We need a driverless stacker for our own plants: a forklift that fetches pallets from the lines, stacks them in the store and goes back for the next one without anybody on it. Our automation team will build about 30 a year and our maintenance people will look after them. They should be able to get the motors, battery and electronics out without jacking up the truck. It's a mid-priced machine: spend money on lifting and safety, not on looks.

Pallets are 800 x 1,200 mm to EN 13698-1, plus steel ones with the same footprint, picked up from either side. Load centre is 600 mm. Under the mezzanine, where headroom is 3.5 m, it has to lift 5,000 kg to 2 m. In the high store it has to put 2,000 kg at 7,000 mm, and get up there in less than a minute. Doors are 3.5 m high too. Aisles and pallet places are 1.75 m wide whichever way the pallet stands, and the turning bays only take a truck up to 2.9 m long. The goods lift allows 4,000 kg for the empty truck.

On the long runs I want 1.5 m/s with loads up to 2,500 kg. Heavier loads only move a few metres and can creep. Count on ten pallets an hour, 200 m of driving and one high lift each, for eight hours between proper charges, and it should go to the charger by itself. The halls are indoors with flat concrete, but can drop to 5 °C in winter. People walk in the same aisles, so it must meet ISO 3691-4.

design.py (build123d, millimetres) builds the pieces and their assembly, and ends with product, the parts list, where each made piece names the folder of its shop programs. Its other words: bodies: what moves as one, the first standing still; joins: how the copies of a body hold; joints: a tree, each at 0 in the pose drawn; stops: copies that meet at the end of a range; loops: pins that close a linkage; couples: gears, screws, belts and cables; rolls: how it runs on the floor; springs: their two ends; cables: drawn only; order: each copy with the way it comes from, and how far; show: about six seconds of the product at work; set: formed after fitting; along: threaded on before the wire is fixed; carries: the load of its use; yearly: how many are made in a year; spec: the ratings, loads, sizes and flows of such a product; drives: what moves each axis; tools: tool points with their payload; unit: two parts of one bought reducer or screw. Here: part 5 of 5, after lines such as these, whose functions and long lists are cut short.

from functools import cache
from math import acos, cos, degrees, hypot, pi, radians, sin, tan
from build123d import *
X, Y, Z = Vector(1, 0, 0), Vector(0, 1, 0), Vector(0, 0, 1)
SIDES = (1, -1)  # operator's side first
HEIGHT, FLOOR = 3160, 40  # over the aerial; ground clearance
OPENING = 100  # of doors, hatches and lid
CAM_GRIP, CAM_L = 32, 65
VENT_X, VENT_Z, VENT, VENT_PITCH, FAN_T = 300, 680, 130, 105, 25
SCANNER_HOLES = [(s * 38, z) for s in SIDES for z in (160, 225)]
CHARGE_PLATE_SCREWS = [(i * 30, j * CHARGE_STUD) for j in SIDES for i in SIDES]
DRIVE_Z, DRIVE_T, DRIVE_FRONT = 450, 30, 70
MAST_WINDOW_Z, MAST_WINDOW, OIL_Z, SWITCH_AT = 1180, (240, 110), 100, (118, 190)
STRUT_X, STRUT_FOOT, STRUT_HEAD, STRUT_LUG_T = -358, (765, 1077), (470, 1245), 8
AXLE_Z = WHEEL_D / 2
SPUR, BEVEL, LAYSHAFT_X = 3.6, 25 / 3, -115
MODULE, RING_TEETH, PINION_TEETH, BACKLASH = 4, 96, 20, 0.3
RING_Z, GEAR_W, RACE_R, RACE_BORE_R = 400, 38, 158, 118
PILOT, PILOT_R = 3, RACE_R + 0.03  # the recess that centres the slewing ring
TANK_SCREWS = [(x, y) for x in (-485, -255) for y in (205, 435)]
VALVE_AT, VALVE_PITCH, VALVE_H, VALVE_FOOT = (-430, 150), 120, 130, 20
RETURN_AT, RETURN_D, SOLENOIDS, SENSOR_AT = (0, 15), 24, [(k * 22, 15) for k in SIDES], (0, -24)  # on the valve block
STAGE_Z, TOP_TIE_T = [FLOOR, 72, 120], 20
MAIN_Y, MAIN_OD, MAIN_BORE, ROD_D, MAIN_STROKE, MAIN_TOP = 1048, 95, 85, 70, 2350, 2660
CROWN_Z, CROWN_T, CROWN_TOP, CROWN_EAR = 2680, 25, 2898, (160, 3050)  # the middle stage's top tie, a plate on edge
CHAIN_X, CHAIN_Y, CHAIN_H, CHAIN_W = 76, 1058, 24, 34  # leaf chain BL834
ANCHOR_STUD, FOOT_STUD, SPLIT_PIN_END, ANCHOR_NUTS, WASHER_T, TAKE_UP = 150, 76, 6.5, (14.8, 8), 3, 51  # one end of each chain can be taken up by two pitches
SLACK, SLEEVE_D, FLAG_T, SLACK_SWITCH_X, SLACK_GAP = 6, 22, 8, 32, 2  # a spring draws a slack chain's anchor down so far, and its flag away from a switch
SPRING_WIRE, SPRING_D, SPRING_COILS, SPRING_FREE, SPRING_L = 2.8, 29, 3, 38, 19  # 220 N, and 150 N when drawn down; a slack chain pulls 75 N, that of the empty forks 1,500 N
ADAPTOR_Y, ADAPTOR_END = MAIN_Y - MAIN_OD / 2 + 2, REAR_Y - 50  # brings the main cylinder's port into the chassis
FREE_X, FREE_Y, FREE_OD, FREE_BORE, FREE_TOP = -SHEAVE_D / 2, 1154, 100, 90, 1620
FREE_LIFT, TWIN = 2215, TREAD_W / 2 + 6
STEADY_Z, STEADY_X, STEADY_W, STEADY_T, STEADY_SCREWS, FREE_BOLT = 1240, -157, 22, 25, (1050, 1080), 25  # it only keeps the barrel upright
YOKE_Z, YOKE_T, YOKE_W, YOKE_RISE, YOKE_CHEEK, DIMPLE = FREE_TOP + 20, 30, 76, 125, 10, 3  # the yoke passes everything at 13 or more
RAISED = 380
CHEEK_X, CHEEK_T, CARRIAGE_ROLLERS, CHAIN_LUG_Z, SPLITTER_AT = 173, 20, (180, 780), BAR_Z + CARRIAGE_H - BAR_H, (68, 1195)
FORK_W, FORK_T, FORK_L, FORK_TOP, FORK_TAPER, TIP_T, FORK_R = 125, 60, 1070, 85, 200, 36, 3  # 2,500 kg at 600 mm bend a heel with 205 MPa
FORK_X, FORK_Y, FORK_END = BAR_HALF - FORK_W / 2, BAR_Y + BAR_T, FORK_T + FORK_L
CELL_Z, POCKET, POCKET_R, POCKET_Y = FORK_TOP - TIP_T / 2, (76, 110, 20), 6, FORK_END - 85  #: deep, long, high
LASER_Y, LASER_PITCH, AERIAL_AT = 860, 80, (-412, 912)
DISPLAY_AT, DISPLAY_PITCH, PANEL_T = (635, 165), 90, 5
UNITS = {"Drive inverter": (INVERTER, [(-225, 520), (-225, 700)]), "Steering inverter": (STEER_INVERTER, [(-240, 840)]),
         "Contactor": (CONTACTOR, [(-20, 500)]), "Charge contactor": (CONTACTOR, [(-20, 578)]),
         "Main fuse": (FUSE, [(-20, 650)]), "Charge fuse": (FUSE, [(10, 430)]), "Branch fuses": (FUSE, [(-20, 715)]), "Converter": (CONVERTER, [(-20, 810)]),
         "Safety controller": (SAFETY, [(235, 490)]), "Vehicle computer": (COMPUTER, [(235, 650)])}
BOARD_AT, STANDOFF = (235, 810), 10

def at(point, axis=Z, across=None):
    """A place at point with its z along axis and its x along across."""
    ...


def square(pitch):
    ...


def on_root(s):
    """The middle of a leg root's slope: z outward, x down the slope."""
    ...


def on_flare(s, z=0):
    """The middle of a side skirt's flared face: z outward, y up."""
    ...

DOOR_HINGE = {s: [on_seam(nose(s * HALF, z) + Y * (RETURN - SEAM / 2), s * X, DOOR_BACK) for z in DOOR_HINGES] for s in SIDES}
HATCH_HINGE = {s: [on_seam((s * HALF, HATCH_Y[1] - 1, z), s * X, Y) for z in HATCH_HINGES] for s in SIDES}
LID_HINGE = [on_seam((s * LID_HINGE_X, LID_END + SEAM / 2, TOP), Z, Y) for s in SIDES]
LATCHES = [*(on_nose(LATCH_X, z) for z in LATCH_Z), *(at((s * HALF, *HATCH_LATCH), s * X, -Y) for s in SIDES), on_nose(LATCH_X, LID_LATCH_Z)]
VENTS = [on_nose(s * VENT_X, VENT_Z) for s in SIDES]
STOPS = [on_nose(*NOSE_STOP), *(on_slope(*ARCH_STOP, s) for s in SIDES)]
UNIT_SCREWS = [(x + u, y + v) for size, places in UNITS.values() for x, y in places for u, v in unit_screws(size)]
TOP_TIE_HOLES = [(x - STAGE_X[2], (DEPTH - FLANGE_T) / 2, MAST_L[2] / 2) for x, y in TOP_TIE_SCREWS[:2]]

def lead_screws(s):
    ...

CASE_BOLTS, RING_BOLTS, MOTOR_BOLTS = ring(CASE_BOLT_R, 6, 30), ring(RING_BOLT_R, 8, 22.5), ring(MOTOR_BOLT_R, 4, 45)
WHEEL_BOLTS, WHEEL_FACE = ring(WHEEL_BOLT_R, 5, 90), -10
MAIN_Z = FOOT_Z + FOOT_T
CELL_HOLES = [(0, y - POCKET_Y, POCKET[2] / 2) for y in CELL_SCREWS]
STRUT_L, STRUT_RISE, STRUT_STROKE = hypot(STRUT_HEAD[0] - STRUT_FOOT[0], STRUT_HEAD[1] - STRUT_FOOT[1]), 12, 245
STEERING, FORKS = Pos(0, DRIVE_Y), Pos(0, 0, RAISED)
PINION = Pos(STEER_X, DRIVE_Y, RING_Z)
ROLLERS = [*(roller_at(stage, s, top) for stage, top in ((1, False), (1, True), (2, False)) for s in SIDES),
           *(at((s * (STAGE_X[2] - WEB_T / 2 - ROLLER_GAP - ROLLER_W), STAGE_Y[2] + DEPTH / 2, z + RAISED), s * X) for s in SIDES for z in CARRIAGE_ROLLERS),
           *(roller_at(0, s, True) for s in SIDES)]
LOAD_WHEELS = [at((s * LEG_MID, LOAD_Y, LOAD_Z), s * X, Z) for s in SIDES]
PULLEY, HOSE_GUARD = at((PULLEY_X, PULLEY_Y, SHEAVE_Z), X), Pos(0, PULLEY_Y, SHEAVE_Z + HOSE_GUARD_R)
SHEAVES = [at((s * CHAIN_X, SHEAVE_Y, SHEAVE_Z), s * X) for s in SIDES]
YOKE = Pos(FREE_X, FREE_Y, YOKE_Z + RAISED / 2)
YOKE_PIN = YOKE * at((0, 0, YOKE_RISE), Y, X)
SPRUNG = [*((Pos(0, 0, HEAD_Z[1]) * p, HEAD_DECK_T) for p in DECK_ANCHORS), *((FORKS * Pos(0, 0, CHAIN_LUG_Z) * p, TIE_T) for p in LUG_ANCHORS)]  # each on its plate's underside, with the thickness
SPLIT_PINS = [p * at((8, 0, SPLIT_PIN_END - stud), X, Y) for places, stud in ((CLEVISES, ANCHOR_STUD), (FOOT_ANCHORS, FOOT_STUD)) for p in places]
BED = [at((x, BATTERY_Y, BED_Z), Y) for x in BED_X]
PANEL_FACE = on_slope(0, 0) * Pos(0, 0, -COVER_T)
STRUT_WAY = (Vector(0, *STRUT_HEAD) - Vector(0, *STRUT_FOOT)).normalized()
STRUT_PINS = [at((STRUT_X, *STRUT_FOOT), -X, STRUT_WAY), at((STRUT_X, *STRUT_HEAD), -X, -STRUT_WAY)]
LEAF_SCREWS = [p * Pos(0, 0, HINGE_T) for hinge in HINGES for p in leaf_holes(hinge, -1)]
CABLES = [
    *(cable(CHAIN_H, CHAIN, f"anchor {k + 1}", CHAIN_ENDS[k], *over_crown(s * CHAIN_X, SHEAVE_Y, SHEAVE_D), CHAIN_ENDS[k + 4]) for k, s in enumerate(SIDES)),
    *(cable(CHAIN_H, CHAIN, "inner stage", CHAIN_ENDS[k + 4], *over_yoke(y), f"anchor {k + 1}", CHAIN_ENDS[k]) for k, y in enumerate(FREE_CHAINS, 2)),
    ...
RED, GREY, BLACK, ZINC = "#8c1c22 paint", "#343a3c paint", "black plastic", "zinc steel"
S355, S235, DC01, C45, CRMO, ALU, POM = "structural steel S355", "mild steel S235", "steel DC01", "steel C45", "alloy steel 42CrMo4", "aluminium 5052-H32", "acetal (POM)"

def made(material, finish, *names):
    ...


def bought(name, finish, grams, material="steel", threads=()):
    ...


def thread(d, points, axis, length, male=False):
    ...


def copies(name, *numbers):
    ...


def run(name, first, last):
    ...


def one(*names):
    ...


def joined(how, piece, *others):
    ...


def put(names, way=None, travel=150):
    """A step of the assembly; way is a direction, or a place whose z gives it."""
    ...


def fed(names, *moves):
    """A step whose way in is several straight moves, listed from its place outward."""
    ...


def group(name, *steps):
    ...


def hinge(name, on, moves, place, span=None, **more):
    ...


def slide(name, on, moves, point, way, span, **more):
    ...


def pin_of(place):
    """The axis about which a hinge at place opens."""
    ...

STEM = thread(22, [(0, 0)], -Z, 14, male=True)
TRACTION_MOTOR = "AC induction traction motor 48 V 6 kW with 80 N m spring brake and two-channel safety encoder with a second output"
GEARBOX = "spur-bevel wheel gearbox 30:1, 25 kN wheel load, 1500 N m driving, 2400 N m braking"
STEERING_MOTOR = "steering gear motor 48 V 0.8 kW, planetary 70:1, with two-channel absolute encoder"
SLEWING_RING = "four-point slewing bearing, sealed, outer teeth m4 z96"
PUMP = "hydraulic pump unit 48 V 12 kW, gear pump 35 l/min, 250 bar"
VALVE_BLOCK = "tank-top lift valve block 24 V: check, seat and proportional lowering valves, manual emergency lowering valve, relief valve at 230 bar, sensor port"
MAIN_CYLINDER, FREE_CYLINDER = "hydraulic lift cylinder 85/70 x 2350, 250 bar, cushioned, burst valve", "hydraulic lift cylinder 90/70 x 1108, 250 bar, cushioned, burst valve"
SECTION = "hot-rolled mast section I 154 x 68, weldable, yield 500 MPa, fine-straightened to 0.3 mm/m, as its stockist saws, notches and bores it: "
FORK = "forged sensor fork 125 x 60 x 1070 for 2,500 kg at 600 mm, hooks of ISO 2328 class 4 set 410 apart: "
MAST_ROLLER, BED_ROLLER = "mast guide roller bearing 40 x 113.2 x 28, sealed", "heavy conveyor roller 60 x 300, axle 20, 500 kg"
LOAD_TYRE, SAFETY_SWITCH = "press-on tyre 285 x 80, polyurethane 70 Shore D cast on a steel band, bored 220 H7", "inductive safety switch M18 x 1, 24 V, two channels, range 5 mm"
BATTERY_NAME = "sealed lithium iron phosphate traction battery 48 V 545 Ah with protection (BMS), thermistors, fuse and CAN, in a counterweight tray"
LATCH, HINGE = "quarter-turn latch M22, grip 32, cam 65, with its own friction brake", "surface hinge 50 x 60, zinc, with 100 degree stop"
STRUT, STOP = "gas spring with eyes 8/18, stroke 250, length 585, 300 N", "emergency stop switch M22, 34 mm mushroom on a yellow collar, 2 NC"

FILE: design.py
STANDARD = {  # screws in tapped holes are set with medium threadlocker; the mast bolts are class 10.9
    "ISO4762 M3x6": ["Board screw"], "ISO4762 M4x35": ["Fan screw"], "ISO4762 M5x12": ["Unit screw"], "ISO4762 M5x16": ["Encoder screw"], "ISO4762 M5x30": ["Splitter screw"], "ISO4762 M5x40": ["Obstacle screw"],
    "ISO4762 M6x16": ["Plate screw", "Plug screw"], "ISO4762 M6x25": ["Charging screw", "Tray screw"], "ISO4762 M6x35": ["Clamp screw", "Elbow screw", "Hood screw"],
    "ISO4762 M6x50": ["Leg sensor screw"], "ISO4762 M8x20": ["Nose screw"], "ISO4762 M8x40": ["Tank screw", "Valve screw", "Post screw"], "ISO4762 M8x60": ["Wire post"],
    "ISO4762 M10x25": ["Pad screw", "End screw", "Skirt bolt"], "ISO4762 M10x40": ["Steering bolt", "Pump bolt", "Top tie screw"], "ISO4762 M10x50": ["Carrier screw"],
    "ISO4762 M10x55": ["Case bolt", "Battery screw", "Steady screw"], "ISO4762 M12x35": ["Wheel bolt"], "ISO4762 M12x40": ["Motor bolt"],
    "ISO4762 M12x50": ["Barrel screw"], "ISO4762 M12x55": ["Race bolt"], "ISO4762 M12x60": ["Foot screw"], "ISO4762 M16x55": ["Yoke screw", "Crown screw"],
    "ISO7380 M4x8": ["Panel screw"], "ISO7380 M4x12": ["Display screw", "Edge screw"], "ISO7380 M5x8": ["Holder screw"], "ISO7380 M5x10": ["Root screw", "Laser screw"],
    "ISO7380 M5x12": ["Scanner screw", "Earth screw"], "ISO7380 M5x16": ["Axle screw"], "ISO7380 M6x10": ["Ledge screw"], "ISO7380 M6x12": ["Guard screw"], "ISO7380 M6x16": ["Leg cover screw"], "ISO7380 M10x45": ["Fork lock"],
    "ISO10642 M4x12": ["Lead cover screw", "Contact screw"], "ISO10642 M5x12": ["Frame screw"], "ISO10642 M5x16": ["Leaf screw"], "ISO10642 M5x20": ["Photocell screw"], "ISO4017 M10x50": ["Saddle screw"], "ISO4017 M20x60": ["Mast bolt"],
    "ISO4026 M5x8": ["Pin screw"], "ISO4026 M5x20": ["Yoke pin screw"], "ISO4026 M12x20": ["Thrust screw"],
    "ISO7040 M5": ["Leaf nut", "Earth nut", "Obstacle nut"], "ISO7040 M6": ["Charging nut"], "ISO7040 M8": ["Spot nut"], "ISO4032 M8": ["Post nut"], "ISO4032 M16": ["Anchor nut"], "ISO4035 M12": ["Aerial nut"],
    "ISO4035 M16": ["Anchor lock nut", "Stop nut"], "CLINCH M6": ["Hood nut"], "ISO7089 M16": ["Anchor washer"],
    "ISO7089 M10": ["Pad washer", "Carrier washer"], "ISO2338 10x55": ["Chain keeper"], "ISO2338 16x40": ["Mast dowel"], "ORING 20x2.5": ["Return seal"], "ORING 118x3.5": ["Pump seal"]}
BRIGHT = ["Root screw", "Leg cover screw", "Axle screw", "Panel screw", "Earth screw", "Leaf screw", "Frame screw", "Photocell screw", "Lead cover screw", "Edge screw", "Contact screw", "Charging screw",
          "Hood screw", "Ledge screw", "Obstacle screw", "Obstacle nut"]
OUTER, MIDDLE, INNER = one("Right outer upright", "Left outer upright"), run("Middle upright", 1, 2), one("Right inner upright", "Left inner upright")
BOTH_FORKS = one("Right fork", "Left fork")
OUTER_LEGS, INNER_LEGS = (one(f"Right {place} leg plate", f"Left {place} leg plate") for place in ("outer", "inner"))
SLEEVES, ANCHOR_PLATES = run("Deck sleeve", 1, 2) + run("Lug sleeve", 1, 2), [("frame", "Head deck-1")] * 2 + [("carriage", "Chain lug-1")] * 2


def roller(k):
    return [f"Roller inner ring-{k}", f"Roller outer ring-{k}"]


def rollers(first, last):
    return [name for k in range(first, last + 1) for name in (f"Roller stub-{k}", *roller(k), f"Thrust pad-{k}", f"Thrust screw-{k}")]


def thrust_steps(k):
    out = ROLLERS[k - 1].z_axis.direction
    return [put(f"Thrust screw-{k}", -out, 70), put(f"Thrust pad-{k}", out, 20)]


def roller_steps(first, last):
    return [step for k in range(first, last + 1) for step in (put(roller(k), ROLLERS[k - 1], 50), *thrust_steps(k))]


def bearing(kind, k):
    return [f"{kind} bearing inner ring-{k}", f"{kind} bearing outer ring-{k}"]


def anchor_nuts(k):
    return [f"Anchor nut-{k}", f"Anchor lock nut-{k}", f"Split pin-{k}"]


def anchor_nut_steps(k):
    return [put(f"Anchor nut-{k}", -Z, 60), put(f"Anchor lock nut-{k}", -Z, 50), put(f"Split pin-{k}", SPLIT_PINS[k - 1], 30)]


def sprung_anchor_steps(k):
    return [put(f"Slack switch-{k}", Z, 60), put(f"Switch nut-{k + 2}", Z, 50), put(SLEEVES[k - 1], Z, 60), group(f"anchor {k}", put(f"Chain anchor-{k}"), put(f"Stop nut-{k}", -Z, 110)), put(f"@anchor {k}", Z, 110),
            put(f"Anchor spring-{k}", -Z, 90), put(f"Anchor flag-{k}", -Z, 70), *anchor_nut_steps(k)]


def foot_anchor_steps(k):
    return [put(f"Foot anchor-{k}", Z, 90), put(f"Anchor washer-{k}", -Z, 50), *anchor_nut_steps(k + 4)]


def leaves(k):
    """What a cover's pair of hinges, k and k + 1, adds to the cover."""
    return [*run("Moving leaf", k, k + 1), *run("Leaf screw", 2 * k - 1, 2 * k + 2), *run("Leaf nut", 2 * k - 1, 2 * k + 2)]


def hinge_steps(k):
    out = LEAF_SCREWS[2 * k - 1].z_axis.direction
    return [*(put([f"Fixed leaf-{n}", f"Moving leaf-{n}"], out, 30) for n in (k, k + 1)), put(run("Leaf screw", 2 * k - 1, 2 * k + 2), out, 30), put(run("Leaf nut", 2 * k - 1, 2 * k + 2), -out, 15)]


def latch_steps(k):
    out = LATCHES[k - 1].z_axis.direction
    return [put([f"Latch barrel-{k}", f"Latch plug-{k}"], out, 50), put(f"Panel nut-{k}", -out, 50), put(f"Latch cam-{k}", -out, 20)]


def door_steps(k):
    out = VENTS[k - 1].z_axis.direction
    return [put(f"Vent grille-{k}", out, 30), put(f"Fan-{k}", -out, 60), put(run("Fan screw", 4 * k - 3, 4 * k), -out, 60), put(f"Earth screw-{k}", out, 30), put(f"Earth nut-{k}", -out, 15), *hinge_steps(2 * k - 1)]


def door_parts(k):
    return [f"Vent grille-{k}", f"Fan-{k}", *run("Fan screw", 4 * k - 3, 4 * k), f"Earth screw-{k}", f"Earth nut-{k}", *leaves(2 * k - 1)]


def latch_parts(*numbers):
    return copies("Latch barrel", *numbers) + copies("Panel nut", *numbers)


def leg_welds(k):
    cap, plate, floor, rib = (f"Root {name}-{k}" for name in ("cap", "plate", "floor", "rib"))
    outer, inner = OUTER_LEGS[k - 1], INNER_LEGS[k - 1]
    between = [*copies("Leg flange", k, k + 2), f"Leg rib-{k}", f"Leg end-{k}"]
    return [*joined("weld", "Cross plate-1", cap, floor, rib, outer), *joined("weld", plate, OUTER[k - 1], cap, floor, rib, outer, inner, *between[:2]), *joined("weld", cap, outer, OUTER[k - 1]),
            *joined("weld", floor, rib), *joined("weld", outer, floor, *between), *joined("weld", inner, *between)]


def leg_steps(k, s):
    return [put(f"Root floor-{k}", s * X, 500), put(f"Root rib-{k}", Z, 400), put(f"Root plate-{k}", Y), put(OUTER_LEGS[k - 1], s * X), put(f"Root cap-{k}", Z, 300),
            put([*copies("Leg flange", k, k + 2), f"Leg rib-{k}", f"Leg end-{k}"], -s * X), put(INNER_LEGS[k - 1], -s * X)]


def load_wheel_steps(k, s):
    return [group(f"load wheel {k}", put(f"Load hub-{k}"), put([f"Tyre band-{k}", f"Load tyre-{k}"], s * X), put(bearing("Wheel", 2 * k - 1), -s * X, 60), put(bearing("Wheel", 2 * k), s * X, 60),
                  put(f"Spacer-{2 * k - 1}", -s * X, 20), put(f"Spacer-{2 * k}", s * X, 20), put(f"Bearing shim-{2 * k - 1}", -s * X, 20), put(f"Bearing shim-{2 * k}", s * X, 20)),
            put(f"@load wheel {k}", -Z, 300), put(f"Load axle-{k}", s * X), put(copies("Axle screw", 2 * k - 1, 2 * k), s * X, 30),
            put(f"Leg cover-{k}", Z), put(f"Leg cover screw-{k}", Z, 30), put(f"Root cover-{k}", on_root(s), 30), put(run("Root screw", 4 * k - 3, 4 * k), on_root(s), 30),
            put(f"Leg sensor-{k}", Y, 80), put(copies("Leg sensor screw", 2 * k - 1, 2 * k), Y, 80)]


def skirt_steps(k, s, skirt):
    return [group(f"side skirt {k}", put(f"Skirt top-{k}"), put(f"Skirt hanger-{k}", -Z), put(skirt, -Z, 250)), put(f"@side skirt {k}", s * X, 300), put(copies("Skirt bolt", 2 * k - 1, 2 * k), s * X, 250),
            put([f"Short edge rail-{k}", f"Short contact edge-{k}"], on_flare(s), 50), put(run("Edge screw", 3 * k - 2, 3 * k), on_flare(s), 40),
            put([f"Long edge rail-{k}", f"Long contact edge-{k}"], s * X, 50), put(run("Edge screw", 5 * k + 2, 5 * k + 6), s * X, 40)]


def fork_steps(k, s):
    return [group(f"fork {k}", put(BOTH_FORKS[k - 1]), put(f"Photocell-{k}", -s * X, 90), put(run("Photocell screw", 3 * k - 2, 3 * k), Z, 30), put(f"Lead cover-{k}", -s * X, 20), put(run("Lead cover screw", 4 * k - 3, 4 * k), -s * X, 30)),
            put(f"@fork {k}", s * X, 200), put(f"Fork lock-{k}", Z, 60), put(f"End washer-{k + 2}", s * X, 20), put(f"End screw-{k + 2}", s * X, 40)]


SLOPE, NOSE_OUT = PANEL_FACE.z_axis.direction, STOPS[0].z_axis.direction
UNHOOK = [X * 8, Vector(14, 2.5, 0)]  # along the nose, which frees a latch from the door post
PANEL_NAMES = [*run("Push button", 1, 3), *one("Reset button", "Key switch", "Buzzer", "Selector")]
UNIT_NAMES = [name for kind, (size, places) in UNITS.items() for name in run(kind, 1, len(places))]

product = {
    "name": "Driverless straddle stacker",
    "yearly": 30,
    "pieces": {
        **made(S355, RED, "Bulkhead", "Rail", "Battery deck", "Rear plate", "Drive plate", "Door post", "Roller bearer", "Battery guide", "Rear guide", "Battery stop", "Ledge", "Mast pad", "Pad lug", "Steering stop"),
        **made(S235, RED, "Strut lug", "Hatch stop", "Right wall", "Left wall", "Front skirt", "Scanner guard", "Guard cap", "Arch", "Right skirt", "Left skirt", "Skirt top", "Skirt hanger", "Lid lug", "Hood", "Hood floor", "Hood roof"),
        **made(DC01, RED, "Recess", "Right door", "Left door", "Door lip", "Hatch", "Lid"),
        **made(S355, GREY, "Cross plate", "Mast tie", "Cylinder foot", "Foot gusset", "Head plate", "Head deck", "Head ledge", "Head gusset", "Root plate", "Root cap",
               "Root floor", "Root rib", "Right outer leg plate", "Left outer leg plate", "Right inner leg plate", "Left inner leg plate", "Leg flange", "Leg rib", "Leg end", "Leg cover",
               "Middle tie", "Pulley carrier", "Crown", "Ram seat", "Sheave lug", "Inner foot", "Steady", "Top tie", "Yoke base", "Yoke cheek",
               "Carriage bar", "Carriage cheek", "Carriage tie", "Chain lug", "Roller stub", "Roller boss"),
        **made("phosphor bronze", "bronze", "Thrust pad"), **made(S235, GREY, "Line tray", "Hose guard"), **made(DC01, GREY, "Root cover"), **made(DC01, "black paint", "Pendant holder"),
        **made(C45, "blackened steel", "Load hub", "Stage sheave", "Twin sheave", "Spacer", "Deck sleeve", "Lug sleeve"), **made(S355, "blackened steel", "Anchor flag"), **made("spring steel", "blackened steel", "Anchor spring"),
        **made(CRMO, "blackened steel", "Roller pin", "Load axle", "Sheave pin", "Yoke pin", "Steering pinion"),
        **made(POM, BLACK, "Stabiliser pad", "Hose pulley"), **made(ALU, "aluminium", "Electrical plate", "Panel plate"), **made("FR4", "green plastic", "IO board"),
        **made(S355, GREY, "Cheek rib"),
        **{name: {"bought": standard, **({"finish": ZINC} if name in BRIGHT else {})} for standard, names in STANDARD.items() for name in names},
        "Traction stator": bought(TRACTION_MOTOR, "black paint", 38000),
        "Traction rotor": bought(TRACTION_MOTOR, "steel", 17000), "Brake": bought(TRACTION_MOTOR, ZINC, 8000), "Traction encoder": bought(TRACTION_MOTOR, BLACK, 300, "aluminium"),
        "Gearbox case": bought(GEARBOX, "grey paint", 38000, "cast iron", thread(10, [(*p, RING_Z) for p in CASE_BOLTS], -Z, 18)),
        "Gearbox input": bought(GEARBOX, "steel", 630), "Gearbox layshaft": bought(GEARBOX, "steel", 4100),
        "Gearbox output": bought(GEARBOX, "steel", 8200, threads=thread(12, [(WHEEL_FACE, *p) for p in WHEEL_BOLTS], -X, 20)),
        "Drive rim": bought("drive wheel 343 x 140, polyurethane on iron", "grey paint", 16000, "cast iron"), "Drive tyre": bought("drive wheel 343 x 140, polyurethane on iron", "#e8a020 plastic", 5900, "polyurethane"),
        "Slewing gear": bought(SLEWING_RING, "steel", 10500), "Slewing race": bought(SLEWING_RING, "steel", 12200, threads=thread(12, [(*p, DRIVE_Z + PILOT - RING_Z) for p in RING_BOLTS], -Z, 30)),
        "Steering motor": bought(STEERING_MOTOR, "black paint", 15000), "Steering encoder": bought(STEERING_MOTOR, BLACK, 300, "aluminium"),
        "Steering output": bought(STEERING_MOTOR, "steel", 1000, threads=thread(10, [(0, 0, 1)], Z, 24)),
        "Key": bought("parallel key DIN 6885 B 8 x 7 x 28", "steel", 12), "End washer": bought("shaft end washer 10.5 x 50 x 3", "blackened steel", 44),
        "Oil tank": bought("hydraulic tank 33 l with return filter and breather", "black paint", 21000, threads=thread(8, TANK_SCREWS, -Z, 14)),
        "Pump unit": bought(PUMP, "black paint", 58500),
        "Valve block": bought(VALVE_BLOCK, "aluminium", 4900, "aluminium", thread(14, [(*SENSOR_AT, VALVE_H)], -Z, 14)),
        "Pressure sensor": bought("safety pressure sensor 250 bar, two channels, 24 V, M14 x 1.5 with its seal", "stainless steel", 120, threads=thread(14, [(0, 0)], -Z, 11, male=True)),
        "Hose elbow": bought("elbow block with foot, pipe 15L to hose DN12, 315 bar", ZINC, 760),
        "Port adaptor": bought("long male stud coupling G1/2 to 15L with its seal, 315 bar", ZINC, 490, threads=thread(21, [(0, 0)], -Z, 14, male=True)),
        "Pulley axle": bought("shoulder screw 16 x 40, M12, ISO 7379, 12.9", "blackened steel", 108, "alloy steel 12.9", thread(12, [(0, 0, -4)], -Z, 14, male=True)),
        "Eye bolt": bought("eye bolt M6, 75 kg, stainless A2", "stainless steel", 45, threads=thread(6, [(0, 0)], -Z, 13, male=True)),
        "Right outer upright": bought(SECTION + "3035, right", GREY, 96700, S355), "Left outer upright": bought(SECTION + "3035, left", GREY, 96700, S355), "Middle upright": bought(SECTION + "3003", GREY, 94900, S355),
        **{f"{side} inner upright": bought(SECTION + f"2935, {side.lower()}", GREY, 93500, S355, thread(10, TOP_TIE_HOLES, -Z, 24)) for side in ("Right", "Left")},
        "Main barrel": bought(MAIN_CYLINDER, "#1c1e20 paint", 35000, threads=thread(21, [(0, ADAPTOR_Y - MAIN_Y, OIL_Z - MAIN_Z)], Y, 18)),
        "Main ram": bought(MAIN_CYLINDER, "chrome", 78000, threads=thread(16, [(0, 0, CROWN_Z - MAIN_Z)], -Z, 35)),
        "Free barrel": bought(FREE_CYLINDER, "#1c1e20 paint", 27000, threads=thread(12, [(k * FREE_BOLT, 0) for k in SIDES], Z, 24)),
        "Free ram": bought(FREE_CYLINDER, "chrome", 46000, threads=thread(16, [(0, 0, YOKE_Z - STAGE_Z[2])], -Z, 35)),
        **{name: bought(f"leaf chain anchor BL834, M16 x {stud} with split pin hole, class 10.9", "blackened steel", grams, threads=thread(16, [(0, 0)], -Z, stud, male=True))
           for name, stud, grams in (("Chain anchor", ANCHOR_STUD, 420), ("Foot anchor", FOOT_STUD, 300))},
        "Split pin": bought("opened split pin ISO1234 4 x 25, in 16 mm pin, zinc-plated steel", ZINC, 3, "mild steel") | {"set": True},
        "Bearing shim": bought("shim ring DIN 988 40 x 50 x 1.2, or as the gap asks, 0.5 to 2", "steel", 7),
        "Roller inner ring": bought(MAST_ROLLER, "steel", 520), "Roller outer ring": bought(MAST_ROLLER, "steel", 1410), "Roller shim": bought("shim ring DIN 988 40 x 50 x 1.5", "steel", 8),
        "Wheel bearing inner ring": bought("spherical roller bearing BS2-2208-2RS, 40 x 80 x 28", "steel", 300), "Wheel bearing outer ring": bought("spherical roller bearing BS2-2208-2RS, 40 x 80 x 28", "steel", 280),
        "Sheave bearing inner ring": bought("cylindrical roller bearing NNF 5008, 40 x 68 x 38, sealed", "steel", 300), "Sheave bearing outer ring": bought("cylindrical roller bearing NNF 5008, 40 x 68 x 38, sealed", "steel", 240),
        "Load tyre": bought(LOAD_TYRE, "#f0a010 plastic", 1950, "polyurethane"), "Tyre band": bought(LOAD_TYRE, "steel", 3600),
        **{f"{side} fork": bought(FORK + side.lower(), GREY, 91500, "boron steel", thread(4, lead_screws(s), s * X, 10)) for s, side in zip(SIDES, ("Right", "Left"))},
        "Lead cover": bought("cover strip of the sensor fork's cable groove, 910 x 24 x 4", GREY, 680),
        "Photocell": bought("fork-tip photocell 24 V, two ranges", "#6a66c8 plastic", 180, "aluminium", thread(5, CELL_HOLES, -Z, POCKET[2])), "Splitter": bought("four-way sensor splitter, M8 plugs", BLACK, 25, "PA6"),
        "Height encoder": bought("draw-wire safety encoder 7.5 m, two channels, CANopen Safety, 24 V", "aluminium", 1400, "aluminium"),
        **{name: bought(SAFETY_SWITCH, "stainless steel", 60, "brass", thread(18, [(0, 0)], -Z, 50, male=True)) for name in ("Mast switch", "Slack switch")},
        "Switch nut": bought("sensor nut M18 x 1", "stainless steel", 8, "brass", thread(18, [(0, 0)], Z, 4)),
        "Navigation laser": bought("navigation laser scanner 360 degrees, 24 V 10 W", BLACK, 800, "aluminium", thread(5, square(LASER_PITCH), -Z, 10)),
        "Aerial": bought("WLAN stub aerial, M12", "grey plastic", 40, "ABS", thread(12, [(0, 0)], -Z, 16, male=True)),
        "Amber lamp": bought("LED flashing lamp 24 V 2 W, amber, M22", "#f08a10 plastic", 70, "PC", STEM),
        "Spot lamp": bought("LED blue spot lamp 24 V 8 W", "#202224 paint", 600, "aluminium", thread(8, [(0, 0)], -Z, 14, male=True)), "Spot lens": bought("LED blue spot lamp 24 V 8 W", "#6c7480 plastic", 10, "PC"),
        "Obstacle scanner": bought("obstacle laser scanner 24 V 4 W", "#14388c paint", 400, "aluminium"),
        "Obstacle scanner head": bought("obstacle laser scanner 24 V 4 W", "#dcdcdc plastic", 60, "PC"),
        "Floor scanner": bought("safety laser scanner 270 degrees, 24 V 8 W", "#e0d020 paint", 900, "aluminium", thread(5, [(x, 0, z) for x, z in SCANNER_HOLES], -Y, 10)),
        "Floor scanner head": bought("safety laser scanner 270 degrees, 24 V 8 W", BLACK, 300, "PC"),
        "Short edge rail": bought("safety contact edge 740 mm on its rail", "aluminium", 450, "aluminium"), "Short contact edge": bought("safety contact edge 740 mm on its rail", "black rubber", 300, "rubber EPDM"),
        "Long edge rail": bought("safety contact edge 1646 mm on its rail", "aluminium", 1000, "aluminium"), "Long contact edge": bought("safety contact edge 1646 mm on its rail", "black rubber", 660, "rubber EPDM"),
        "Charging block": bought("charging contact, two poles, 48 V 200 A", "#2ea044 plastic", 320, "PA6", thread(4, [(*p, 18) for p in CHARGE_PLATE_SCREWS], -Z, 12)), "Charging plate": bought("charging contact, two poles, 48 V 200 A", "brass", 120, "brass"),
        "Leg sensor": bought("bumper sensor 24 V", BLACK, 450, "PA6"),
        "Battery tray": bought(BATTERY_NAME, "grey paint", 623000), "Battery cells": bought(BATTERY_NAME, "#55504c paint", 227000, "aluminium"),
        "Bed axle": bought(BED_ROLLER, "steel", 950), "Bed roller": bought(BED_ROLLER, ZINC, 1650),
        "Battery plug": bought("keyed battery plug and panel socket, two poles and pilot contacts, 48 V 640 A", "#2858b0 plastic", 900, "PC"),
        "Isolator": bought("battery isolator switch 48 V 600 A", BLACK, 600, "PA6-GF30", thread(22, [(0, 0)], Z, 14, male=True)), "Isolator knob": bought("battery isolator switch 48 V 600 A", BLACK, 40, "PA6-GF30"),
        "Drive inverter": bought("three-phase inverter 48 V 450 A, CANopen, safe torque off", BLACK, 2900, "aluminium"), "Steering inverter": bought("steering inverter 48 V 70 A, CANopen", BLACK, 900, "aluminium"),
        "Contactor": bought("sealed main contactor 48 V 600 A, coil 24 V", BLACK, 1100, "PA6-GF30"), "Main fuse": bought("fuse 500 A in its holder", "grey plastic", 250, "PA6-GF30"),
        "Charge fuse": bought("fuse 200 A in its holder", "grey plastic", 250, "PA6-GF30"),
        "Charge contactor": bought("sealed contactor 48 V 250 A, coil 24 V", BLACK, 700, "PA6-GF30"), "Branch fuses": bought("fuse holder with fuses of 80 A and 15 A", "grey plastic", 180, "PA6-GF30"),
        "Converter": bought("DC/DC converter 48 to 24 V, 400 W, isolated, fused outputs", "aluminium", 1100, "aluminium"), "Safety controller": bought("safety controller 24 V, two channels", "#e0d020 plastic", 700, "PC"),
        "Vehicle computer": bought("vehicle computer 24 V 25 W with WLAN radio and CAN", "#3c5a82 paint", 1500, "aluminium"),
        "Standoff": bought("hexagon standoff M3 x 10, male-female, brass", "brass", 2, "brass", thread(3, [(0, 0)], -Z, 6, male=True) + thread(3, [(0, 0, STANDOFF)], -Z, 7)),
        "Fixed leaf": bought(HINGE, "black paint", 70, "zinc"), "Moving leaf": bought(HINGE, "black paint", 65, "zinc"),
        "Latch barrel": bought(LATCH, "chrome", 50, "zinc", thread(22, [(0, 0)], -Z, CAM_GRIP - 0.1, male=True)), "Latch plug": bought(LATCH, "chrome", 40, "zinc"), "Latch cam": bought(LATCH, ZINC, 38),
        "Vent grille": bought("filter grille 130 x 130 with mat", "#e8e8e4 plastic", 110, "ABS", thread(4, square(VENT_PITCH), Z, 9)), "Fan": bought("axial fan 120 x 120 x 25, 24 V 5 W, 135 m3/h", BLACK, 160, "PBT-GF30"),
        "Strut pin": bought(STRUT, ZINC, 16, threads=thread(8, [(0, 0)], -Z, STRUT_LUG_T, male=True)), "Gas spring rod": bought(STRUT, "chrome", 130), "Gas spring tube": bought(STRUT, "black paint", 200),
        "Stop button": bought(STOP, "#f0d020 plastic", 45, "PA6", STEM), "Stop head": bought(STOP, "red plastic", 14, "PA6"),
        "Display": bought("operator display 3.5 inch, 24 V, CAN", "white plastic", 180, "ABS", thread(4, [(k * DISPLAY_PITCH / 2, 0) for k in SIDES], Z, 8)), "Screen": bought("operator display 3.5 inch, 24 V, CAN", "#5c7478 plastic", 12, "glass"),
        "Push button": bought("push button 22 mm, 1 NO", "#c8c8c8 plastic", 35, "PA6", STEM), "Reset button": bought("push button 22 mm, blue, 1 NO", "#3090e0 plastic", 35, "PA6", STEM),
        "Selector": bought("selector switch 22 mm, two positions", BLACK, 40, "PA6", STEM), "Key switch": bought("key selector switch 22 mm", BLACK, 60, "PA6", STEM), "Buzzer": bought("panel buzzer 22 mm, 24 V", "white plastic", 30, "ABS", STEM),
        "Arch grommet": bought("cable grommet, hole 16, wall 5", "black rubber", 1, "rubber EPDM"), "Hood grommet": bought("cable grommet, hole 16, wall 3", "black rubber", 1, "rubber EPDM"),
        "Buffer": bought("rubber buffer 25 x 10, stud M6 x 18", "black rubber", 12, "rubber NR", thread(6, [(0, 0)], Z, 18, male=True)),
        "Window edging": bought("edge protector for 15 mm plate, closed to a ring", "black rubber", 45, "rubber EPDM"), "Line clamp": bought("split clamp for seven lines, 5 to 10 mm", BLACK, 50, "PA6-GF30"),
        "Panel nut": bought("panel nut M22 x 1.5", ZINC, 9, threads=thread(22, [(0, 0)], Z, 5)),
        "Pendant": bought("hand control pendant 24 V, ten keys", BLACK, 380, "ABS"), "Pendant keys": bought("hand control pendant 24 V, ten keys", "#b8b8b4 plastic", 40, "ABS"),
    },
    "bodies": {
        "frame": one("Bulkhead"),
        "drive unit": [*one("Gearbox case", "Slewing gear"), *run("Case bolt", 1, 6)],
        "drive wheel": [*one("Gearbox output", "Drive rim", "Drive tyre"), *run("Wheel bolt", 1, 5)],
        "layshaft": one("Gearbox layshaft"),
        "rotor": one("Traction rotor", "Gearbox input"),
        "pinion": one("Steering output", "Key", "Steering pinion", "End washer", "End screw"),
        **{f"load wheel {k}": [f"Load hub-{k}", f"Tyre band-{k}", f"Load tyre-{k}", *copies("Wheel bearing outer ring", 2 * k - 1, 2 * k)] for k in (1, 2)},
        "middle stage": [*MIDDLE, *one("Middle tie", "Crown", "Ram seat", "Sheave pin", "Main ram", "Crown screw"), "End washer-2", "End screw-2", *run("Sheave lug", 1, 2), *run("Saddle screw", 1, 2), *run("Chain keeper", 1, 2),
                         *rollers(1, 4), *run("Spacer", 5, 6), *run("Bearing shim", 5, 6), *run("Sheave bearing inner ring", 1, 2),
                         *one("Pulley carrier", "Pulley axle", "Hose guard"), *run("Carrier washer", 1, 2), *run("Carrier screw", 1, 2), *run("Guard screw", 1, 2)],
        **{f"sheave {k}": [f"Stage sheave-{k}", f"Sheave bearing outer ring-{k}"] for k in (1, 2)},
        "hose pulley": one("Hose pulley"),
        "inner stage": [*INNER, *one("Inner foot", "Steady", "Top tie", "Free barrel"), *run("Steady screw", 1, 2), *run("Top tie screw", 1, 4), *run("Buffer", 1, 2), *run("Foot screw", 1, 2), *rollers(5, 6),
                        *(name for k in range(1, 5) for name in (f"Foot anchor-{k}", f"Anchor washer-{k}", *anchor_nuts(k + 4)))],
        "free ram": [*one("Free ram", "Yoke base", "Yoke screw", "Yoke pin"), *run("Yoke cheek", 1, 2), *run("Yoke pin screw", 1, 2), *run("Chain keeper", 3, 4), *run("Sheave bearing inner ring", 3, 4), *run("Bearing shim", 7, 8)],
        "twin sheave": ["Twin sheave-1", *run("Sheave bearing outer ring", 3, 4)],
        "carriage": [*BOTH_FORKS, *(f"{name}-{k}" for name in ("Carriage bar", "Carriage cheek", "Cheek rib", "Fork lock", "Photocell", "Lead cover") for k in (1, 2)), *run("Photocell screw", 1, 6), *run("Lead cover screw", 1, 8),
                     *run("End washer", 3, 4), *run("End screw", 3, 4), *one("Carriage tie", "Chain lug", "Wire post", "Post nut", "Splitter", "Splitter screw"), *rollers(7, 10),
                     *run("Slack switch", 3, 4), *run("Switch nut", 5, 6), *run("Anchor spring", 3, 4)],
        **{f"anchor {k}": [f"Chain anchor-{k}", f"Stop nut-{k}", sleeve, f"Anchor flag-{k}", *anchor_nuts(k)] for k, sleeve in enumerate(SLEEVES, 1)},
        "right door": ["Right door-1", *door_parts(1), *latch_parts(1, 2)],
        "left door": [*one("Left door", "Door lip"), *door_parts(2)],
        **{f"hatch {k}": [f"Hatch-{k}", *leaves(2 * k + 3), *latch_parts(k + 2)] for k in (1, 2)},
        "lid": [*one("Lid", "Lid lug", "Stop button", "Stop head", "Panel plate", "Display", "Screen"), "Strut pin-2", *leaves(9), *latch_parts(5), *copies("Panel nut", 6, *range(9, 15), 18), *PANEL_NAMES,
                *run("Panel screw", 1, 4), *run("Display screw", 1, 2)],
        **{f"latch {k}": [f"Latch plug-{k}", f"Latch cam-{k}"] for k in range(1, 6)},
        "spring rod": one("Gas spring rod"), "spring tube": one("Gas spring tube"),
    },
    "joins": [  # MAG welds: fillets, stitched on thin sheet; at the crown, the cylinder foot, the roller stubs and the carriage through the full thickness
        *joined("weld", "Bulkhead-1", *run("Rail", 1, 2), *run("Battery guide", 1, 2), *one("Battery deck", "Drive plate", "Right wall", "Left wall")),
        *joined("weld", "Rear plate-1", *run("Rail", 1, 2), *run("Mast pad", 1, 6), *run("Rear guide", 1, 4), *one("Battery deck", "Ledge", "Strut lug", "Right wall", "Left wall", "Arch")),
        *(join for k, wall in ((1, "Right wall-1"), (2, "Left wall-1")) for join in joined("weld", f"Rail-{k}", f"Pad lug-{k}", wall, *one("Battery deck", "Drive plate"), *run("Roller bearer", 1, 2))),
        *joined("weld", "Battery deck-1", *run("Roller bearer", 1, 2)),
        *joined("weld", "Drive plate-1", "Steering stop-1"), *joined("weld", "Right wall-1", *one("Recess", "Hatch stop")), *joined("weld", "Left wall-1", "Hatch stop-2"),
        *joined("weld", "Scanner guard-1", *one("Front skirt", "Guard cap")),
        *joined("weld", "Skirt top-1", "Right skirt-1", "Skirt hanger-1"), *joined("weld", "Skirt top-2", "Left skirt-1", "Skirt hanger-2"),
        *joined("weld", "Left door-1", "Door lip-1"), *joined("weld", "Lid-1", "Lid lug-1"), *joined("weld", "Hood-1", *one("Hood floor", "Hood roof")),
        *(join for k in (1, 2) for join in (
            *joined("weld", OUTER[k - 1], *one("Cross plate", "Cylinder foot", "Mast tie", "Head plate", "Head deck"), f"Roller boss-{k}"), *joined("weld", f"Foot gusset-{k}", *one("Cross plate", "Cylinder foot")), *leg_welds(k),
            *joined("weld", MIDDLE[k - 1], *one("Middle tie", "Crown"), *copies("Roller stub", k, k + 2)), *joined("weld", f"Sheave lug-{k}", *one("Crown", "Ram seat")),
            *joined("weld", INNER[k - 1], "Inner foot-1", f"Roller stub-{k + 4}"), *joined("weld", "Yoke base-1", f"Yoke cheek-{k}"),
            *joined("weld", f"Carriage cheek-{k}", *run("Carriage bar", 1, 2), "Carriage tie-1", *copies("Roller stub", 2 * k + 5, 2 * k + 6)),
            *joined("weld", f"Cheek rib-{k}", f"Carriage cheek-{k}", *run("Carriage bar", 1, 2)),
            *joined("press", f"Roller pin-{k}", f"Roller boss-{k}"), *joined("glue", f"Roller pin-{k}", f"Roller inner ring-{k + 10}"), *joined("press", f"Load hub-{k}", f"Tyre band-{k}", *copies("Wheel bearing outer ring", 2 * k - 1, 2 * k)),
            *joined("press", f"Stage sheave-{k}", f"Sheave bearing outer ring-{k}"), *joined("press", "Twin sheave-1", f"Sheave bearing outer ring-{k + 2}"),
            *joined("press", f"Sheave lug-{k}", f"Chain keeper-{k}"), *joined("press", f"Yoke cheek-{k}", f"Chain keeper-{k + 2}"), *joined("press", "Cross plate-1", f"Mast dowel-{k}"))),
        *joined("weld", "Cylinder foot-1", "Cross plate-1"), *joined("weld", "Head plate-1", *one("Head deck", "Head ledge", "Head gusset")), *joined("weld", "Head gusset-1", *one("Head deck", "Head ledge")),
        *joined("weld", "Crown-1", "Ram seat-1"), *joined("weld", INNER[1], "Steady-1"), *joined("weld", "Carriage bar-1", "Chain lug-1"), *joined("weld", "Line tray-1", *one("Mast tie", "Head plate")),
        *([f"Roller stub-{k}", f"Roller inner ring-{k}", "press"] for k in range(1, 11)),
        *joined("press", "Hood floor-1", *run("Hood nut", 1, 4)), *joined("press", "Isolator-1", "Isolator knob-1"), *joined("glue", "Spot lamp-1", "Spot lens-1"),
        *joined("snap", "Arch grommet-1", "Arch-1"), *joined("snap", "Window edging-1", "Rear plate-1"), *joined("snap", "Pump seal-1", "Pump unit-1"), *joined("snap", "Return seal-1", "Valve block-1"),
        *joined("snap", "Hood grommet-1", "Hood-1"), *joined("snap", "Hood grommet-2", "Hood floor-1"), *joined("rests", "Pendant-1", "Pendant holder-1"),
        *(join for k in range(1, len(BED) + 1) for join in joined("rests", f"Bed axle-{k}", *run("Roller bearer", 1, 2))), *joined("rests", "Battery tray-1", *run("Bed roller", 1, len(BED))),
    ],

    "joints": [
        hinge("steering", "frame", "drive unit", STEERING * Pos(0, 0, RING_Z), [-90, 90]),
        hinge("traction", "drive unit", "drive wheel", STEERING * at((0, 0, AXLE_Z), X)),
        hinge("layshaft", "drive unit", "layshaft", STEERING * Pos(LAYSHAFT_X, 0, 320)),
        hinge("traction rotor", "frame", "rotor", STEERING * Pos(0, 0, 650)),
        hinge("steering pinion", "frame", "pinion", PINION),
        *(hinge(f"load wheel {k}", "frame", f"load wheel {k}", at(p.position, X)) for k, p in enumerate(LOAD_WHEELS, 1)),
        slide("main lift", "frame", "middle stage", (0, MAIN_Y, CROWN_Z), Z, [0, MAIN_STROKE]),
        slide("inner stage", "middle stage", "inner stage", (0, CHAIN_Y, STAGE_Z[2]), Z, [0, MAIN_STROKE]),
        slide("free lift", "inner stage", "carriage", (0, FREE_Y, CHAIN_LUG_Z + RAISED), Z, [-RAISED, FREE_LIFT - RAISED]),
        slide("free ram", "inner stage", "free ram", YOKE.position, Z, [-RAISED / 2, (FREE_LIFT - RAISED) / 2]),
        *(hinge(f"sheave {k}", "middle stage", f"sheave {k}", at(p.position, X)) for k, p in enumerate(SHEAVES, 1)),
        hinge("hose pulley", "middle stage", "hose pulley", PULLEY),
        hinge("twin sheave", "free ram", "twin sheave", YOKE_PIN),
        *(slide(f"anchor {k}", body, f"anchor {k}", p.position, Z, [-SLACK, 0], holds_by="load") for k, ((p, t), (body, plate)) in enumerate(zip(SPRUNG, ANCHOR_PLATES), 1)),
        *(hinge(f"latch {k}", cover, f"latch {k}", place, [0, 90], holds_by=[f"Latch barrel-{k}", f"Latch plug-{k}"]) for k, (place, cover) in enumerate(zip(LATCHES, ("right door", "right door", "hatch 1", "hatch 2", "lid")), 1)),
        hinge("right door", "frame", "right door", pin_of(DOOR_HINGE[1][0]), [0, OPENING], after={"latch 1": 90, "latch 2": 90}, holds_by="hand"),
        hinge("left door", "frame", "left door", pin_of(DOOR_HINGE[-1][0]), [0, OPENING], after={"latch 1": 90, "latch 2": 90, "right door": OPENING}, holds_by="hand"),
        *(hinge(f"hatch {k}", "frame", f"hatch {k}", pin_of(HATCH_HINGE[s][0]), [0, OPENING], after={f"latch {k + 2}": 90}, holds_by="hand") for k, s in enumerate(SIDES, 1)),
        hinge("lid", "frame", "lid", pin_of(LID_HINGE[0]), [0, OPENING], after={"latch 5": 90}, holds_by=one("Gas spring rod", "Gas spring tube")),
        hinge("spring eye", "frame", "spring rod", STRUT_PINS[0] * Pos(0, 0, STRUT_RISE)),
        slide("gas spring", "spring rod", "spring tube", STRUT_PINS[1].position - X * STRUT_RISE, STRUT_WAY, [0, STRUT_STROKE]),
    ],
    "stops": [{"joint": "free lift", "at": -RAISED, "between": one("Carriage cheek", "Inner foot")},
              {"joint": "free lift", "at": FREE_LIFT - RAISED, "between": one("Carriage cheek", "Buffer")},  # the ram ends its stroke as the buffers touch
              *({"joint": f"anchor {k}", "at": end, "between": [piece, plate]} for k, (body, plate) in enumerate(ANCHOR_PLATES, 1) for end, piece in ((0, f"Anchor flag-{k}"), (-SLACK, SLEEVES[k - 1])))],
    "springs": [{"copy": f"Anchor spring-{k}", "from": [body, list(p.position + Z * SPRING_L)], "to": [f"anchor {k}", list(p.position)]} for k, ((p, t), (body, plate)) in enumerate(zip(SPRUNG, ANCHOR_PLATES), 1)],
    "loops": [{"between": ["spring tube", "lid"], "at": list(STRUT_PINS[1].position - X * STRUT_RISE), "axis": list(X)}],
    "couples": [
        {"follows": "layshaft", "drive": "traction", "ratio": BEVEL, "between": one("Gearbox layshaft", "Gearbox output"), "unit": True},
        {"follows": "traction rotor", "drive": "layshaft", "ratio": -SPUR, "between": one("Gearbox input", "Gearbox layshaft"), "unit": True},
        {"follows": "steering pinion", "drive": "steering", "ratio": -RING_TEETH / PINION_TEETH, "between": one("Steering pinion", "Slewing gear")},
        {"follows": "inner stage", "drive": "main lift", "ratio": 1, "cable": True},
        {"follows": "free ram", "drive": "free lift", "ratio": 0.5, "cable": True},
    ],
    "drives": [
        {"joint": "traction", "by": one("Traction stator", "Traction rotor"), "rated": 620, "peak": 1500, "speed": 500, "brake": True, "with": "steering"},
        {"joint": "steering", "by": one("Steering motor", "Steering output"), "rated": 600, "peak": 1200, "speed": 45},
        # One pump feeds both rams: the free lift needs 165 bar with 5,000 kg and moves first, the main lift 200. Rated is 210 bar at 29 l/min, peak the relief
        # valve's 230 bar. The brake is the seat valve
        {"joint": "main lift", "by": one("Main barrel", "Main ram"), "rated": 119000, "peak": 130000, "speed": 85, "brake": True},
        {"joint": "free lift", "by": one("Free barrel", "Free ram"), "rated": 66000, "peak": 73000, "speed": 150, "brake": True},
    ],
    # Load chart, at 600 mm from the heels: 5,000 kg through the free lift (2,300 mm), 4,000 at 4,000 mm, 3,000 at 5,000, 2,500 at 6,000 and 2,000 at 7,000
    #   The safety controller weighs the load by the oil's pressure and stops the pump at the chart's height. On the chart the truck tips forward at a slope of 10 % or more
    #   (ISO 22915 asks 4 %), and a stage's roller bears 20 kN at most, a carriage's 34 kN. The load leans out 95 mm at 7,000 mm, by which the computer stops the truck short.
    # Speeds, which the safety controller watches by the traction and steering encoders: body first, behind the floor scanner, 1.5 m/s up to 2,500 kg (20 kN a load wheel).
    #   0.3 m/s forks first or sideways, where no scanner looks (ISO 3691-4; it stops within 70 mm); also above 2,500 kg (33 kN on a tread at most), and once the mast switch has opened.
    "tools": [{"on": "Right fork-1", "at": [0, FORK_Y + FORK_T + 600, FORK_TOP + RAISED], "payload_kg": 5000}],
    "rolls": {"along": [0, 1, 0], "wheels": [["traction", "Drive tyre-1"], ["load wheel 1", "Load tyre-1"], ["load wheel 2", "Load tyre-2"]], "driven_by": "traction"},
    # Rails. 48 V: the battery (545 Ah), through its 640 A plug, the 600 A isolator, the 500 A fuse and the 600 A contactor, in 120 mm2; both poles are isolated from the frame.
    #   Lifting, driving and steering at their ratings draw 470 A together; the inverters share a limit of 500 A on the battery's side, by the bus. The battery reports over the plug's pilot contacts.
    #   The charging contact (200 A, 50 mm2) has its own 200 A fuse, and is dead until the charge contactor closes.
    #   24 V: the converter, behind a 15 A fuse, 16 A in fused outputs, about 9 A drawn. 5 V: the board's step-down regulator, 0.1 A.
    # Traction motor: drive inverter 2 (450 A), three cores of 35 mm2; its encoder's two safe channels go to the safety controller, its second output to the same inverter, its brake (24 V, 2 A) to a safe output.
    # Pump motor: drive inverter 1 (450 A), three cores of 50 mm2. Seat valve and lowering valve (24 V, 1.3 A each): the board's valve outputs, 2 x 1 mm2 each,
    #   the seat valve's through a contact of the safety controller. Without power, the knob on the valve block lets the load down.
    # Steering motor: the steering inverter (70 A, behind an 80 A fuse), 3 x 6 mm2; its absolute encoder goes to the safety controller, which passes the angle on by the bus.
    # Three stop buttons, the floor and obstacle scanners, four contact edges, two leg sensors, the height encoder, the pressure sensor, the mast switch and four slack switches: two-channel inputs
    #   of the safety controller, which drops both contactors, the inverters' torque, the seat valve and the brake's current. It keeps the load chart; it checks the draw wire against
    #   the mast switch, which opens as the free lift ends; and it shuts the seat valve when the slack switch of any chain opens.
    # Navigation laser, aerial, battery, display with its buttons, key and buzzer, and pendant: the vehicle computer. CAN joins it to the board, the safety controller and the inverters.
    #: the board's sensor inputs, by the cable over both pulleys, behind a resettable fuse of 0.2 A; six more cores of that cable take the carriage's slack switches on to the safety controller.
    # Amber lamps and spot: the board's lamp outputs. Two fans: its fan output. These share a fuse of 2 A, so that no short outside the valves' own leads takes their supply.
    "cables": CABLES,
    "order": [
        group("chassis", put("Bulkhead-1"), put("Rail-1", X), put("Rail-2", -X), put("Rear plate-1", Y), put("Battery deck-1", Z, 1100), put(run("Roller bearer", 1, 2), -Z, 300), put("Drive plate-1", -Y, 450), put("Steering stop-1", -Z, 450),
              put(run("Battery guide", 1, 2) + run("Rear guide", 1, 4), X, 1100), put(one("Ledge", "Strut lug"), Z, 300), put(run("Mast pad", 1, 6), Y), put(run("Pad lug", 1, 2), -Z),
              group("right wall", put("Right wall-1"), put("Recess-1", -X)), put("@right wall", X), put("Left wall-1", -X), put("Hatch stop-1", X), put("Hatch stop-2", -X), put("Arch-1", Z, 300)),
        put("@chassis"),
        put(run("Stabiliser pad", 1, 2), -Z, 40), put(run("Pad washer", 1, 2), -Z, 30), put(run("Pad screw", 1, 2), -Z, 50), put("Window edging-1", -Y, 30), put(run("Earth screw", 3, 4), Z, 30),
        group("drive unit", put(one("Gearbox case", "Gearbox input", "Gearbox layshaft", "Gearbox output")), put(one("Slewing gear", "Slewing race"), Z), put(run("Case bolt", 1, 6), Z),
              put(one("Drive rim", "Drive tyre"), X, 200), put(run("Wheel bolt", 1, 5), X)),
        put("@drive unit", -Z, 460), put(run("Race bolt", 1, 8), Z, 700), put(one("Traction stator", "Traction rotor", "Brake", "Traction encoder"), Z, 700), put(run("Motor bolt", 1, 4), Z, 600),
        put("Door post-1", -Y, 550), put(run("Post screw", 1, 2), Z, 60),
        group("steering drive", put(one("Steering motor", "Steering output", "Steering encoder")), put("Key-1", X, 40), put("Steering pinion-1", -Z, 60), put("End washer-1", -Z, 20), put("End screw-1", -Z, 40)),
        put("@steering drive", Z, 700), put(run("Steering bolt", 1, 4), Z, 600),
        put("Oil tank-1", -Z, 520), put(run("Tank screw", 1, 4), Z, 600), group("pump", put("Pump unit-1"), put("Pump seal-1", -Z, 420)), put("@pump", Z, 1000),
        put(run("Pump bolt", 1, 4), Z, 600), group("valves", put("Valve block-1"), put("Pressure sensor-1", Z, 80), put("Return seal-1", -Z, 320)), put("@valves", Z, 900), put(run("Valve screw", 1, 2), Z, 600),
        put("Battery plug-1", -Y, 80), put(run("Plug screw", 1, 2), -Y, 30), fed("Isolator-1", X * -45, Z * 700), put("Panel nut-17", X, 60), put("Isolator knob-1", X, 60),
        group("middle stage", put(MIDDLE[0]), put("Roller stub-1", X), put("Roller stub-3", -X), put(one("Middle tie", "Crown"), -Y),
              group("middle upright", put(MIDDLE[1]), put("Roller stub-2", -X), put("Roller stub-4", X)), put("@middle upright", -X), put(run("Sheave lug", 1, 2), Y), put("Ram seat-1", Y), *roller_steps(1, 4),
              *(group(f"sheave {k}", put(f"Stage sheave-{k}"), put(bearing("Sheave", k), -s * X, 60), put(f"Spacer-{k + 4}", -s * X, 20), put(f"Bearing shim-{k + 4}", -s * X, 20)) for k, s in enumerate(SIDES, 1)),
              group("sheave pin", put("Sheave pin-1"), put("@sheave 2", X, 220), put("@sheave 1", X, 60), put("End washer-2", X, 20), put("End screw-2", X, 40)),
              put("@sheave pin", Z, 200), put(run("Saddle screw", 1, 2), -Y, 60), put("Chain keeper-2", -X, 70), put("Chain keeper-1", X, 70),
              group("pulley", put("Pulley carrier-1"), put("Hose pulley-1", X, 60), put("Pulley axle-1", X, 80), put("Hose guard-1", Z, 80), put(run("Guard screw", 1, 2), Z, 30)),
              put("@pulley", -Y, 250), put(run("Carrier washer", 1, 2), -Y, 20), put(run("Carrier screw", 1, 2), -Y, 70),
              put(one("Main barrel", "Main ram"), Y, 250), put("Crown screw-1", Z, 450)),
        group("inner stage", put(INNER[0]), put("Roller stub-5", X), put("Inner foot-1", -Z),
              group("inner upright", put(INNER[1]), put("Roller stub-6", -X), put("Steady-1", X)), put("@inner upright", -X), *roller_steps(5, 6),
              group("carriage", put("Carriage cheek-1"), put(run("Carriage bar", 1, 2) + ["Carriage tie-1"], Y), put("Carriage cheek-2", -Y), put(run("Cheek rib", 1, 2), -Y), put("Chain lug-1", -Y),
                    put(run("Roller stub", 7, 8), X), put(run("Roller stub", 9, 10), -X), *roller_steps(7, 10), *sprung_anchor_steps(3), *sprung_anchor_steps(4), put("Splitter-1", Z, 50), put("Splitter screw-1", Z, 50)), put("@carriage", Z, 2700),
              group("yoke", put("Yoke base-1"), put("Yoke cheek-1", Y), put("Yoke cheek-2", -Y)),
              group("twin sheave", put("Twin sheave-1"), put(bearing("Sheave", 3), -Y, 60), put(bearing("Sheave", 4), Y, 60), put("Bearing shim-7", -Y, 20), put("Bearing shim-8", Y, 20)),
              put(one("Free barrel", "Free ram"), -Y, 200), put(run("Foot screw", 1, 2), -Z, 80), put(run("Steady screw", 1, 2), Z, 70), *(step for k in range(1, 5) for step in foot_anchor_steps(k)),
              put("@yoke", Y), put("Yoke screw-1", Z, 300), fed("@twin sheave", X * 130, Y * 250), put("Yoke pin-1", Y), put(run("Yoke pin screw", 1, 2), -X, 40), put("Chain keeper-3", Y, 70), put("Chain keeper-4", -Y, 70)),
        group("stages", put("@middle stage"), put("@inner stage", -Z, 3100), group("top tie", put("Top tie-1"), put(run("Buffer", 1, 2), -Z, 30)), put("@top tie", Z), put(run("Top tie screw", 1, 4), Z, 60)),
        group("mast", put("Cross plate-1"), put("Cylinder foot-1", Y), put(run("Foot gusset", 1, 2), Z),
              *(step for k, s in enumerate(SIDES, 1) for step in (group(f"outer upright {k}", put(OUTER[k - 1]), put(f"Roller boss-{k}", s * X)), put(f"@outer upright {k}", s * X))),
              put(one("Mast tie", "Head plate"), -Y), put(one("Head deck", "Head ledge"), -Y), put(one("Head gusset", "Line tray"), -Y), *leg_steps(1, 1), *leg_steps(2, -1),
              put(run("Mast dowel", 1, 2), -Y, 50), group("mast switch", put("Mast switch-1"), put("Switch nut-1", Y, 15)), put("@mast switch", Y, 80), put("Switch nut-2", -Y, 50),
              *sprung_anchor_steps(1), *sprung_anchor_steps(2), put("Hose elbow-1", Z, 60), put(run("Elbow screw", 1, 2), Z, 60), put("Hose elbow-2", -Y, 60), put(run("Tray screw", 1, 2), -Y, 60),
              put(run("Ledge screw", 1, 2), Z, 30), put("Eye bolt-1", -Z, 30),
              put("@stages", Z, 3100), put(run("Barrel screw", 1, 2), Y, 250), fed("Line clamp-1", Z * -100, X * 160, Y * -250), put(run("Clamp screw", 1, 2), Y, 250), put("Port adaptor-1", -Y, 100),
              *(step for k, s in enumerate(SIDES, 1) for step in (put(roller(k + 10), Z, 200), put(f"Roller shim-{k}", Z, 200), group(f"roller pin {k}", put(f"Roller pin-{k}"), *thrust_steps(k + 10)),
                                                                  put(f"@roller pin {k}", s * X, 100), put(f"Pin screw-{k}", Z, 60))),
              *load_wheel_steps(1, 1), *load_wheel_steps(2, -1)),
        put("@mast", Y, 300), fed(run("Mast bolt", 1, 4), Y * -80, Z * -150), fed(run("Mast bolt", 5, 12), Y * -250, Z * 1000),
        *fork_steps(1, 1), *fork_steps(2, -1), group("wire post", put("Wire post-1"), put("Post nut-1", X, 30)), put("@wire post", -X, 80), put("Height encoder-1", Y), put(run("Encoder screw", 1, 2), Y, 120),
        put(one("Obstacle scanner", "Obstacle scanner head"), -Y), put(run("Obstacle screw", 1, 2), Z, 50), fed("Obstacle nut-1", Z * -13, X * 40), fed("Obstacle nut-2", Z * -13, X * -40),
        group("hood", put("Hood-1"), put("Hood floor-1", -Z), put(run("Hood nut", 1, 4), Z, 20), put("Hood grommet-2", Z, 20), put("Hood roof-1", Z), fed("Navigation laser-1", Z * -66, Y * 400), put(run("Laser screw", 1, 4), Z, 30),
              put("Aerial-1", Z, 30), fed("Aerial nut-1", Z * -20, X * 120, Y * 400), put("Amber lamp-1", X, 30), put("Amber lamp-2", -X, 30), fed("Panel nut-15", X * -150, Y * 200), fed("Panel nut-16", X * 150, Y * 200),
              put("Hood grommet-1", -Y, 20), put(one("Spot lamp", "Spot lens"), -Y, 30), put("Spot nut-1", Y, 15)),
        put("@hood", Z, 250), put(run("Hood screw", 1, 4), -Z, 60),
        *skirt_steps(1, 1, "Right skirt-1"), *skirt_steps(2, -1, "Left skirt-1"), put(["Charging block-1", *run("Charging plate", 1, 2)], X, 60), put(run("Contact screw", 1, 4) + run("Charging screw", 1, 2), X, 40), fed(run("Charging nut", 1, 2), X * -35, Z * -150),
        group("front skirt", put("Front skirt-1"), put("Scanner guard-1", -Y), put("Guard cap-1", -Y), put(one("Floor scanner", "Floor scanner head"), -Z, 220), put(run("Scanner screw", 1, 4), Y, 30)),
        put("@front skirt", -Y), put(run("Nose screw", 1, 2), -X, 30), put(run("Nose screw", 3, 4), X, 30),
        put("Stop button-2", STOPS[1], 60), put("Stop head-2", STOPS[1], 30), put("Panel nut-7", -SLOPE, 50), put("Stop button-3", STOPS[2], 60), put("Stop head-3", STOPS[2], 30), put("Panel nut-8", -STOPS[2].z_axis.direction, 50),
        put("Arch grommet-1", SLOPE, 20), put("Pendant holder-1", SLOPE, 50), put(run("Holder screw", 1, 2), SLOPE, 50), put(one("Pendant", "Pendant keys"), SLOPE, 60),
        *(fed([f"Bed axle-{k}", f"Bed roller-{k}"], Z * 100, X * 1100) for k in range(1, len(BED) + 1)),
        put(one("Battery tray", "Battery cells"), X, 1050), put("Battery stop-1", X), put("Battery stop-2", -X), put(run("Battery screw", 1, 4), Z, 70),
        group("electrics", put("Electrical plate-1"), put(UNIT_NAMES, Z), put(run("Unit screw", 1, len(UNIT_SCREWS)), Z), put(run("Standoff", 1, 4), Z, 30), put("IO board-1", Z, 30), put(run("Board screw", 1, 4), Z, 30)),
        fed("@electrics", Z * 3, Y * -115, X * 25, Z * 350), put(run("Plate screw", 1, 4), Z, 40),
        *(step for k, s in enumerate(SIDES, 1) for step in (group(f"hatch {k}", put(f"Hatch-{k}"), *hinge_steps(2 * k + 3), *latch_steps(k + 2)[:2]), put(f"@hatch {k}", s * X),
                                                            put(run("Frame screw", 4 * k + 5, 4 * k + 8), s * X, 30), fed(f"Latch cam-{k + 2}", X * (-8.5 * s), Y * 45, Z * 700))),
        group("left door", put("Left door-1"), put("Door lip-1", Y), *door_steps(2)), put("@left door", -Y, 400), put(run("Frame screw", 5, 8), -X, 30),
        group("right door", put("Right door-1"), *door_steps(1), *latch_steps(1), *latch_steps(2)), fed("@right door", *UNHOOK, Y * -400), put(run("Frame screw", 1, 4), X, 30),
        group("lid", put("Lid-1"), put("Lid lug-1", -Z, 60), *hinge_steps(9), *latch_steps(5), put("Stop button-1", NOSE_OUT, 60), put("Stop head-1", NOSE_OUT, 30), put("Panel nut-6", -NOSE_OUT, 50),
              group("panel", put("Panel plate-1"), put(PANEL_NAMES, SLOPE, 60), put([*run("Panel nut", 9, 14), "Panel nut-18"], -SLOPE, 50), put(one("Display", "Screen"), SLOPE, 40), put(run("Display screw", 1, 2), -SLOPE, 20)),
              put("@panel", -SLOPE, 60), put(run("Panel screw", 1, 4), SLOPE, 20)),
        put(one("Gas spring rod", "Gas spring tube") + run("Strut pin", 1, 2), -X, 30),
        fed("@lid", *UNHOOK, Y * -20, Z * 300), put(run("Frame screw", 17, 20), Z, 30),
    ],
    "show": [
        {"move": {"free lift": -RAISED}, "seconds": 0.8}, {"move": {"traction": -360}, "seconds": 1.2}, {"move": {"free lift": 0}, "seconds": 0.7}, {"move": {"steering": 60}, "seconds": 0.6}, {"move": {"steering": 0}, "seconds": 0.6},
        {"move": {"free lift": FREE_LIFT - RAISED}, "seconds": 1.5}, {"move": {"main lift": MAIN_STROKE}, "seconds": 2}, {"move": {"main lift": 0}, "seconds": 1.2}, {"move": {"free lift": 0, "traction": 0}, "seconds": 1.2},
    ],
    "carries": [{"on": BOTH_FORKS, "newtons": 49000}],
    "spec": {"size": [None, None, HEIGHT], "grams": 3550000, "volts": 48, "watts": 22600,
             "work": [{"drive": "free lift", "by": "fluid", "out": "free lift", "travel": FREE_LIFT, "newtons": 49000, "rated": 66000}]},
}
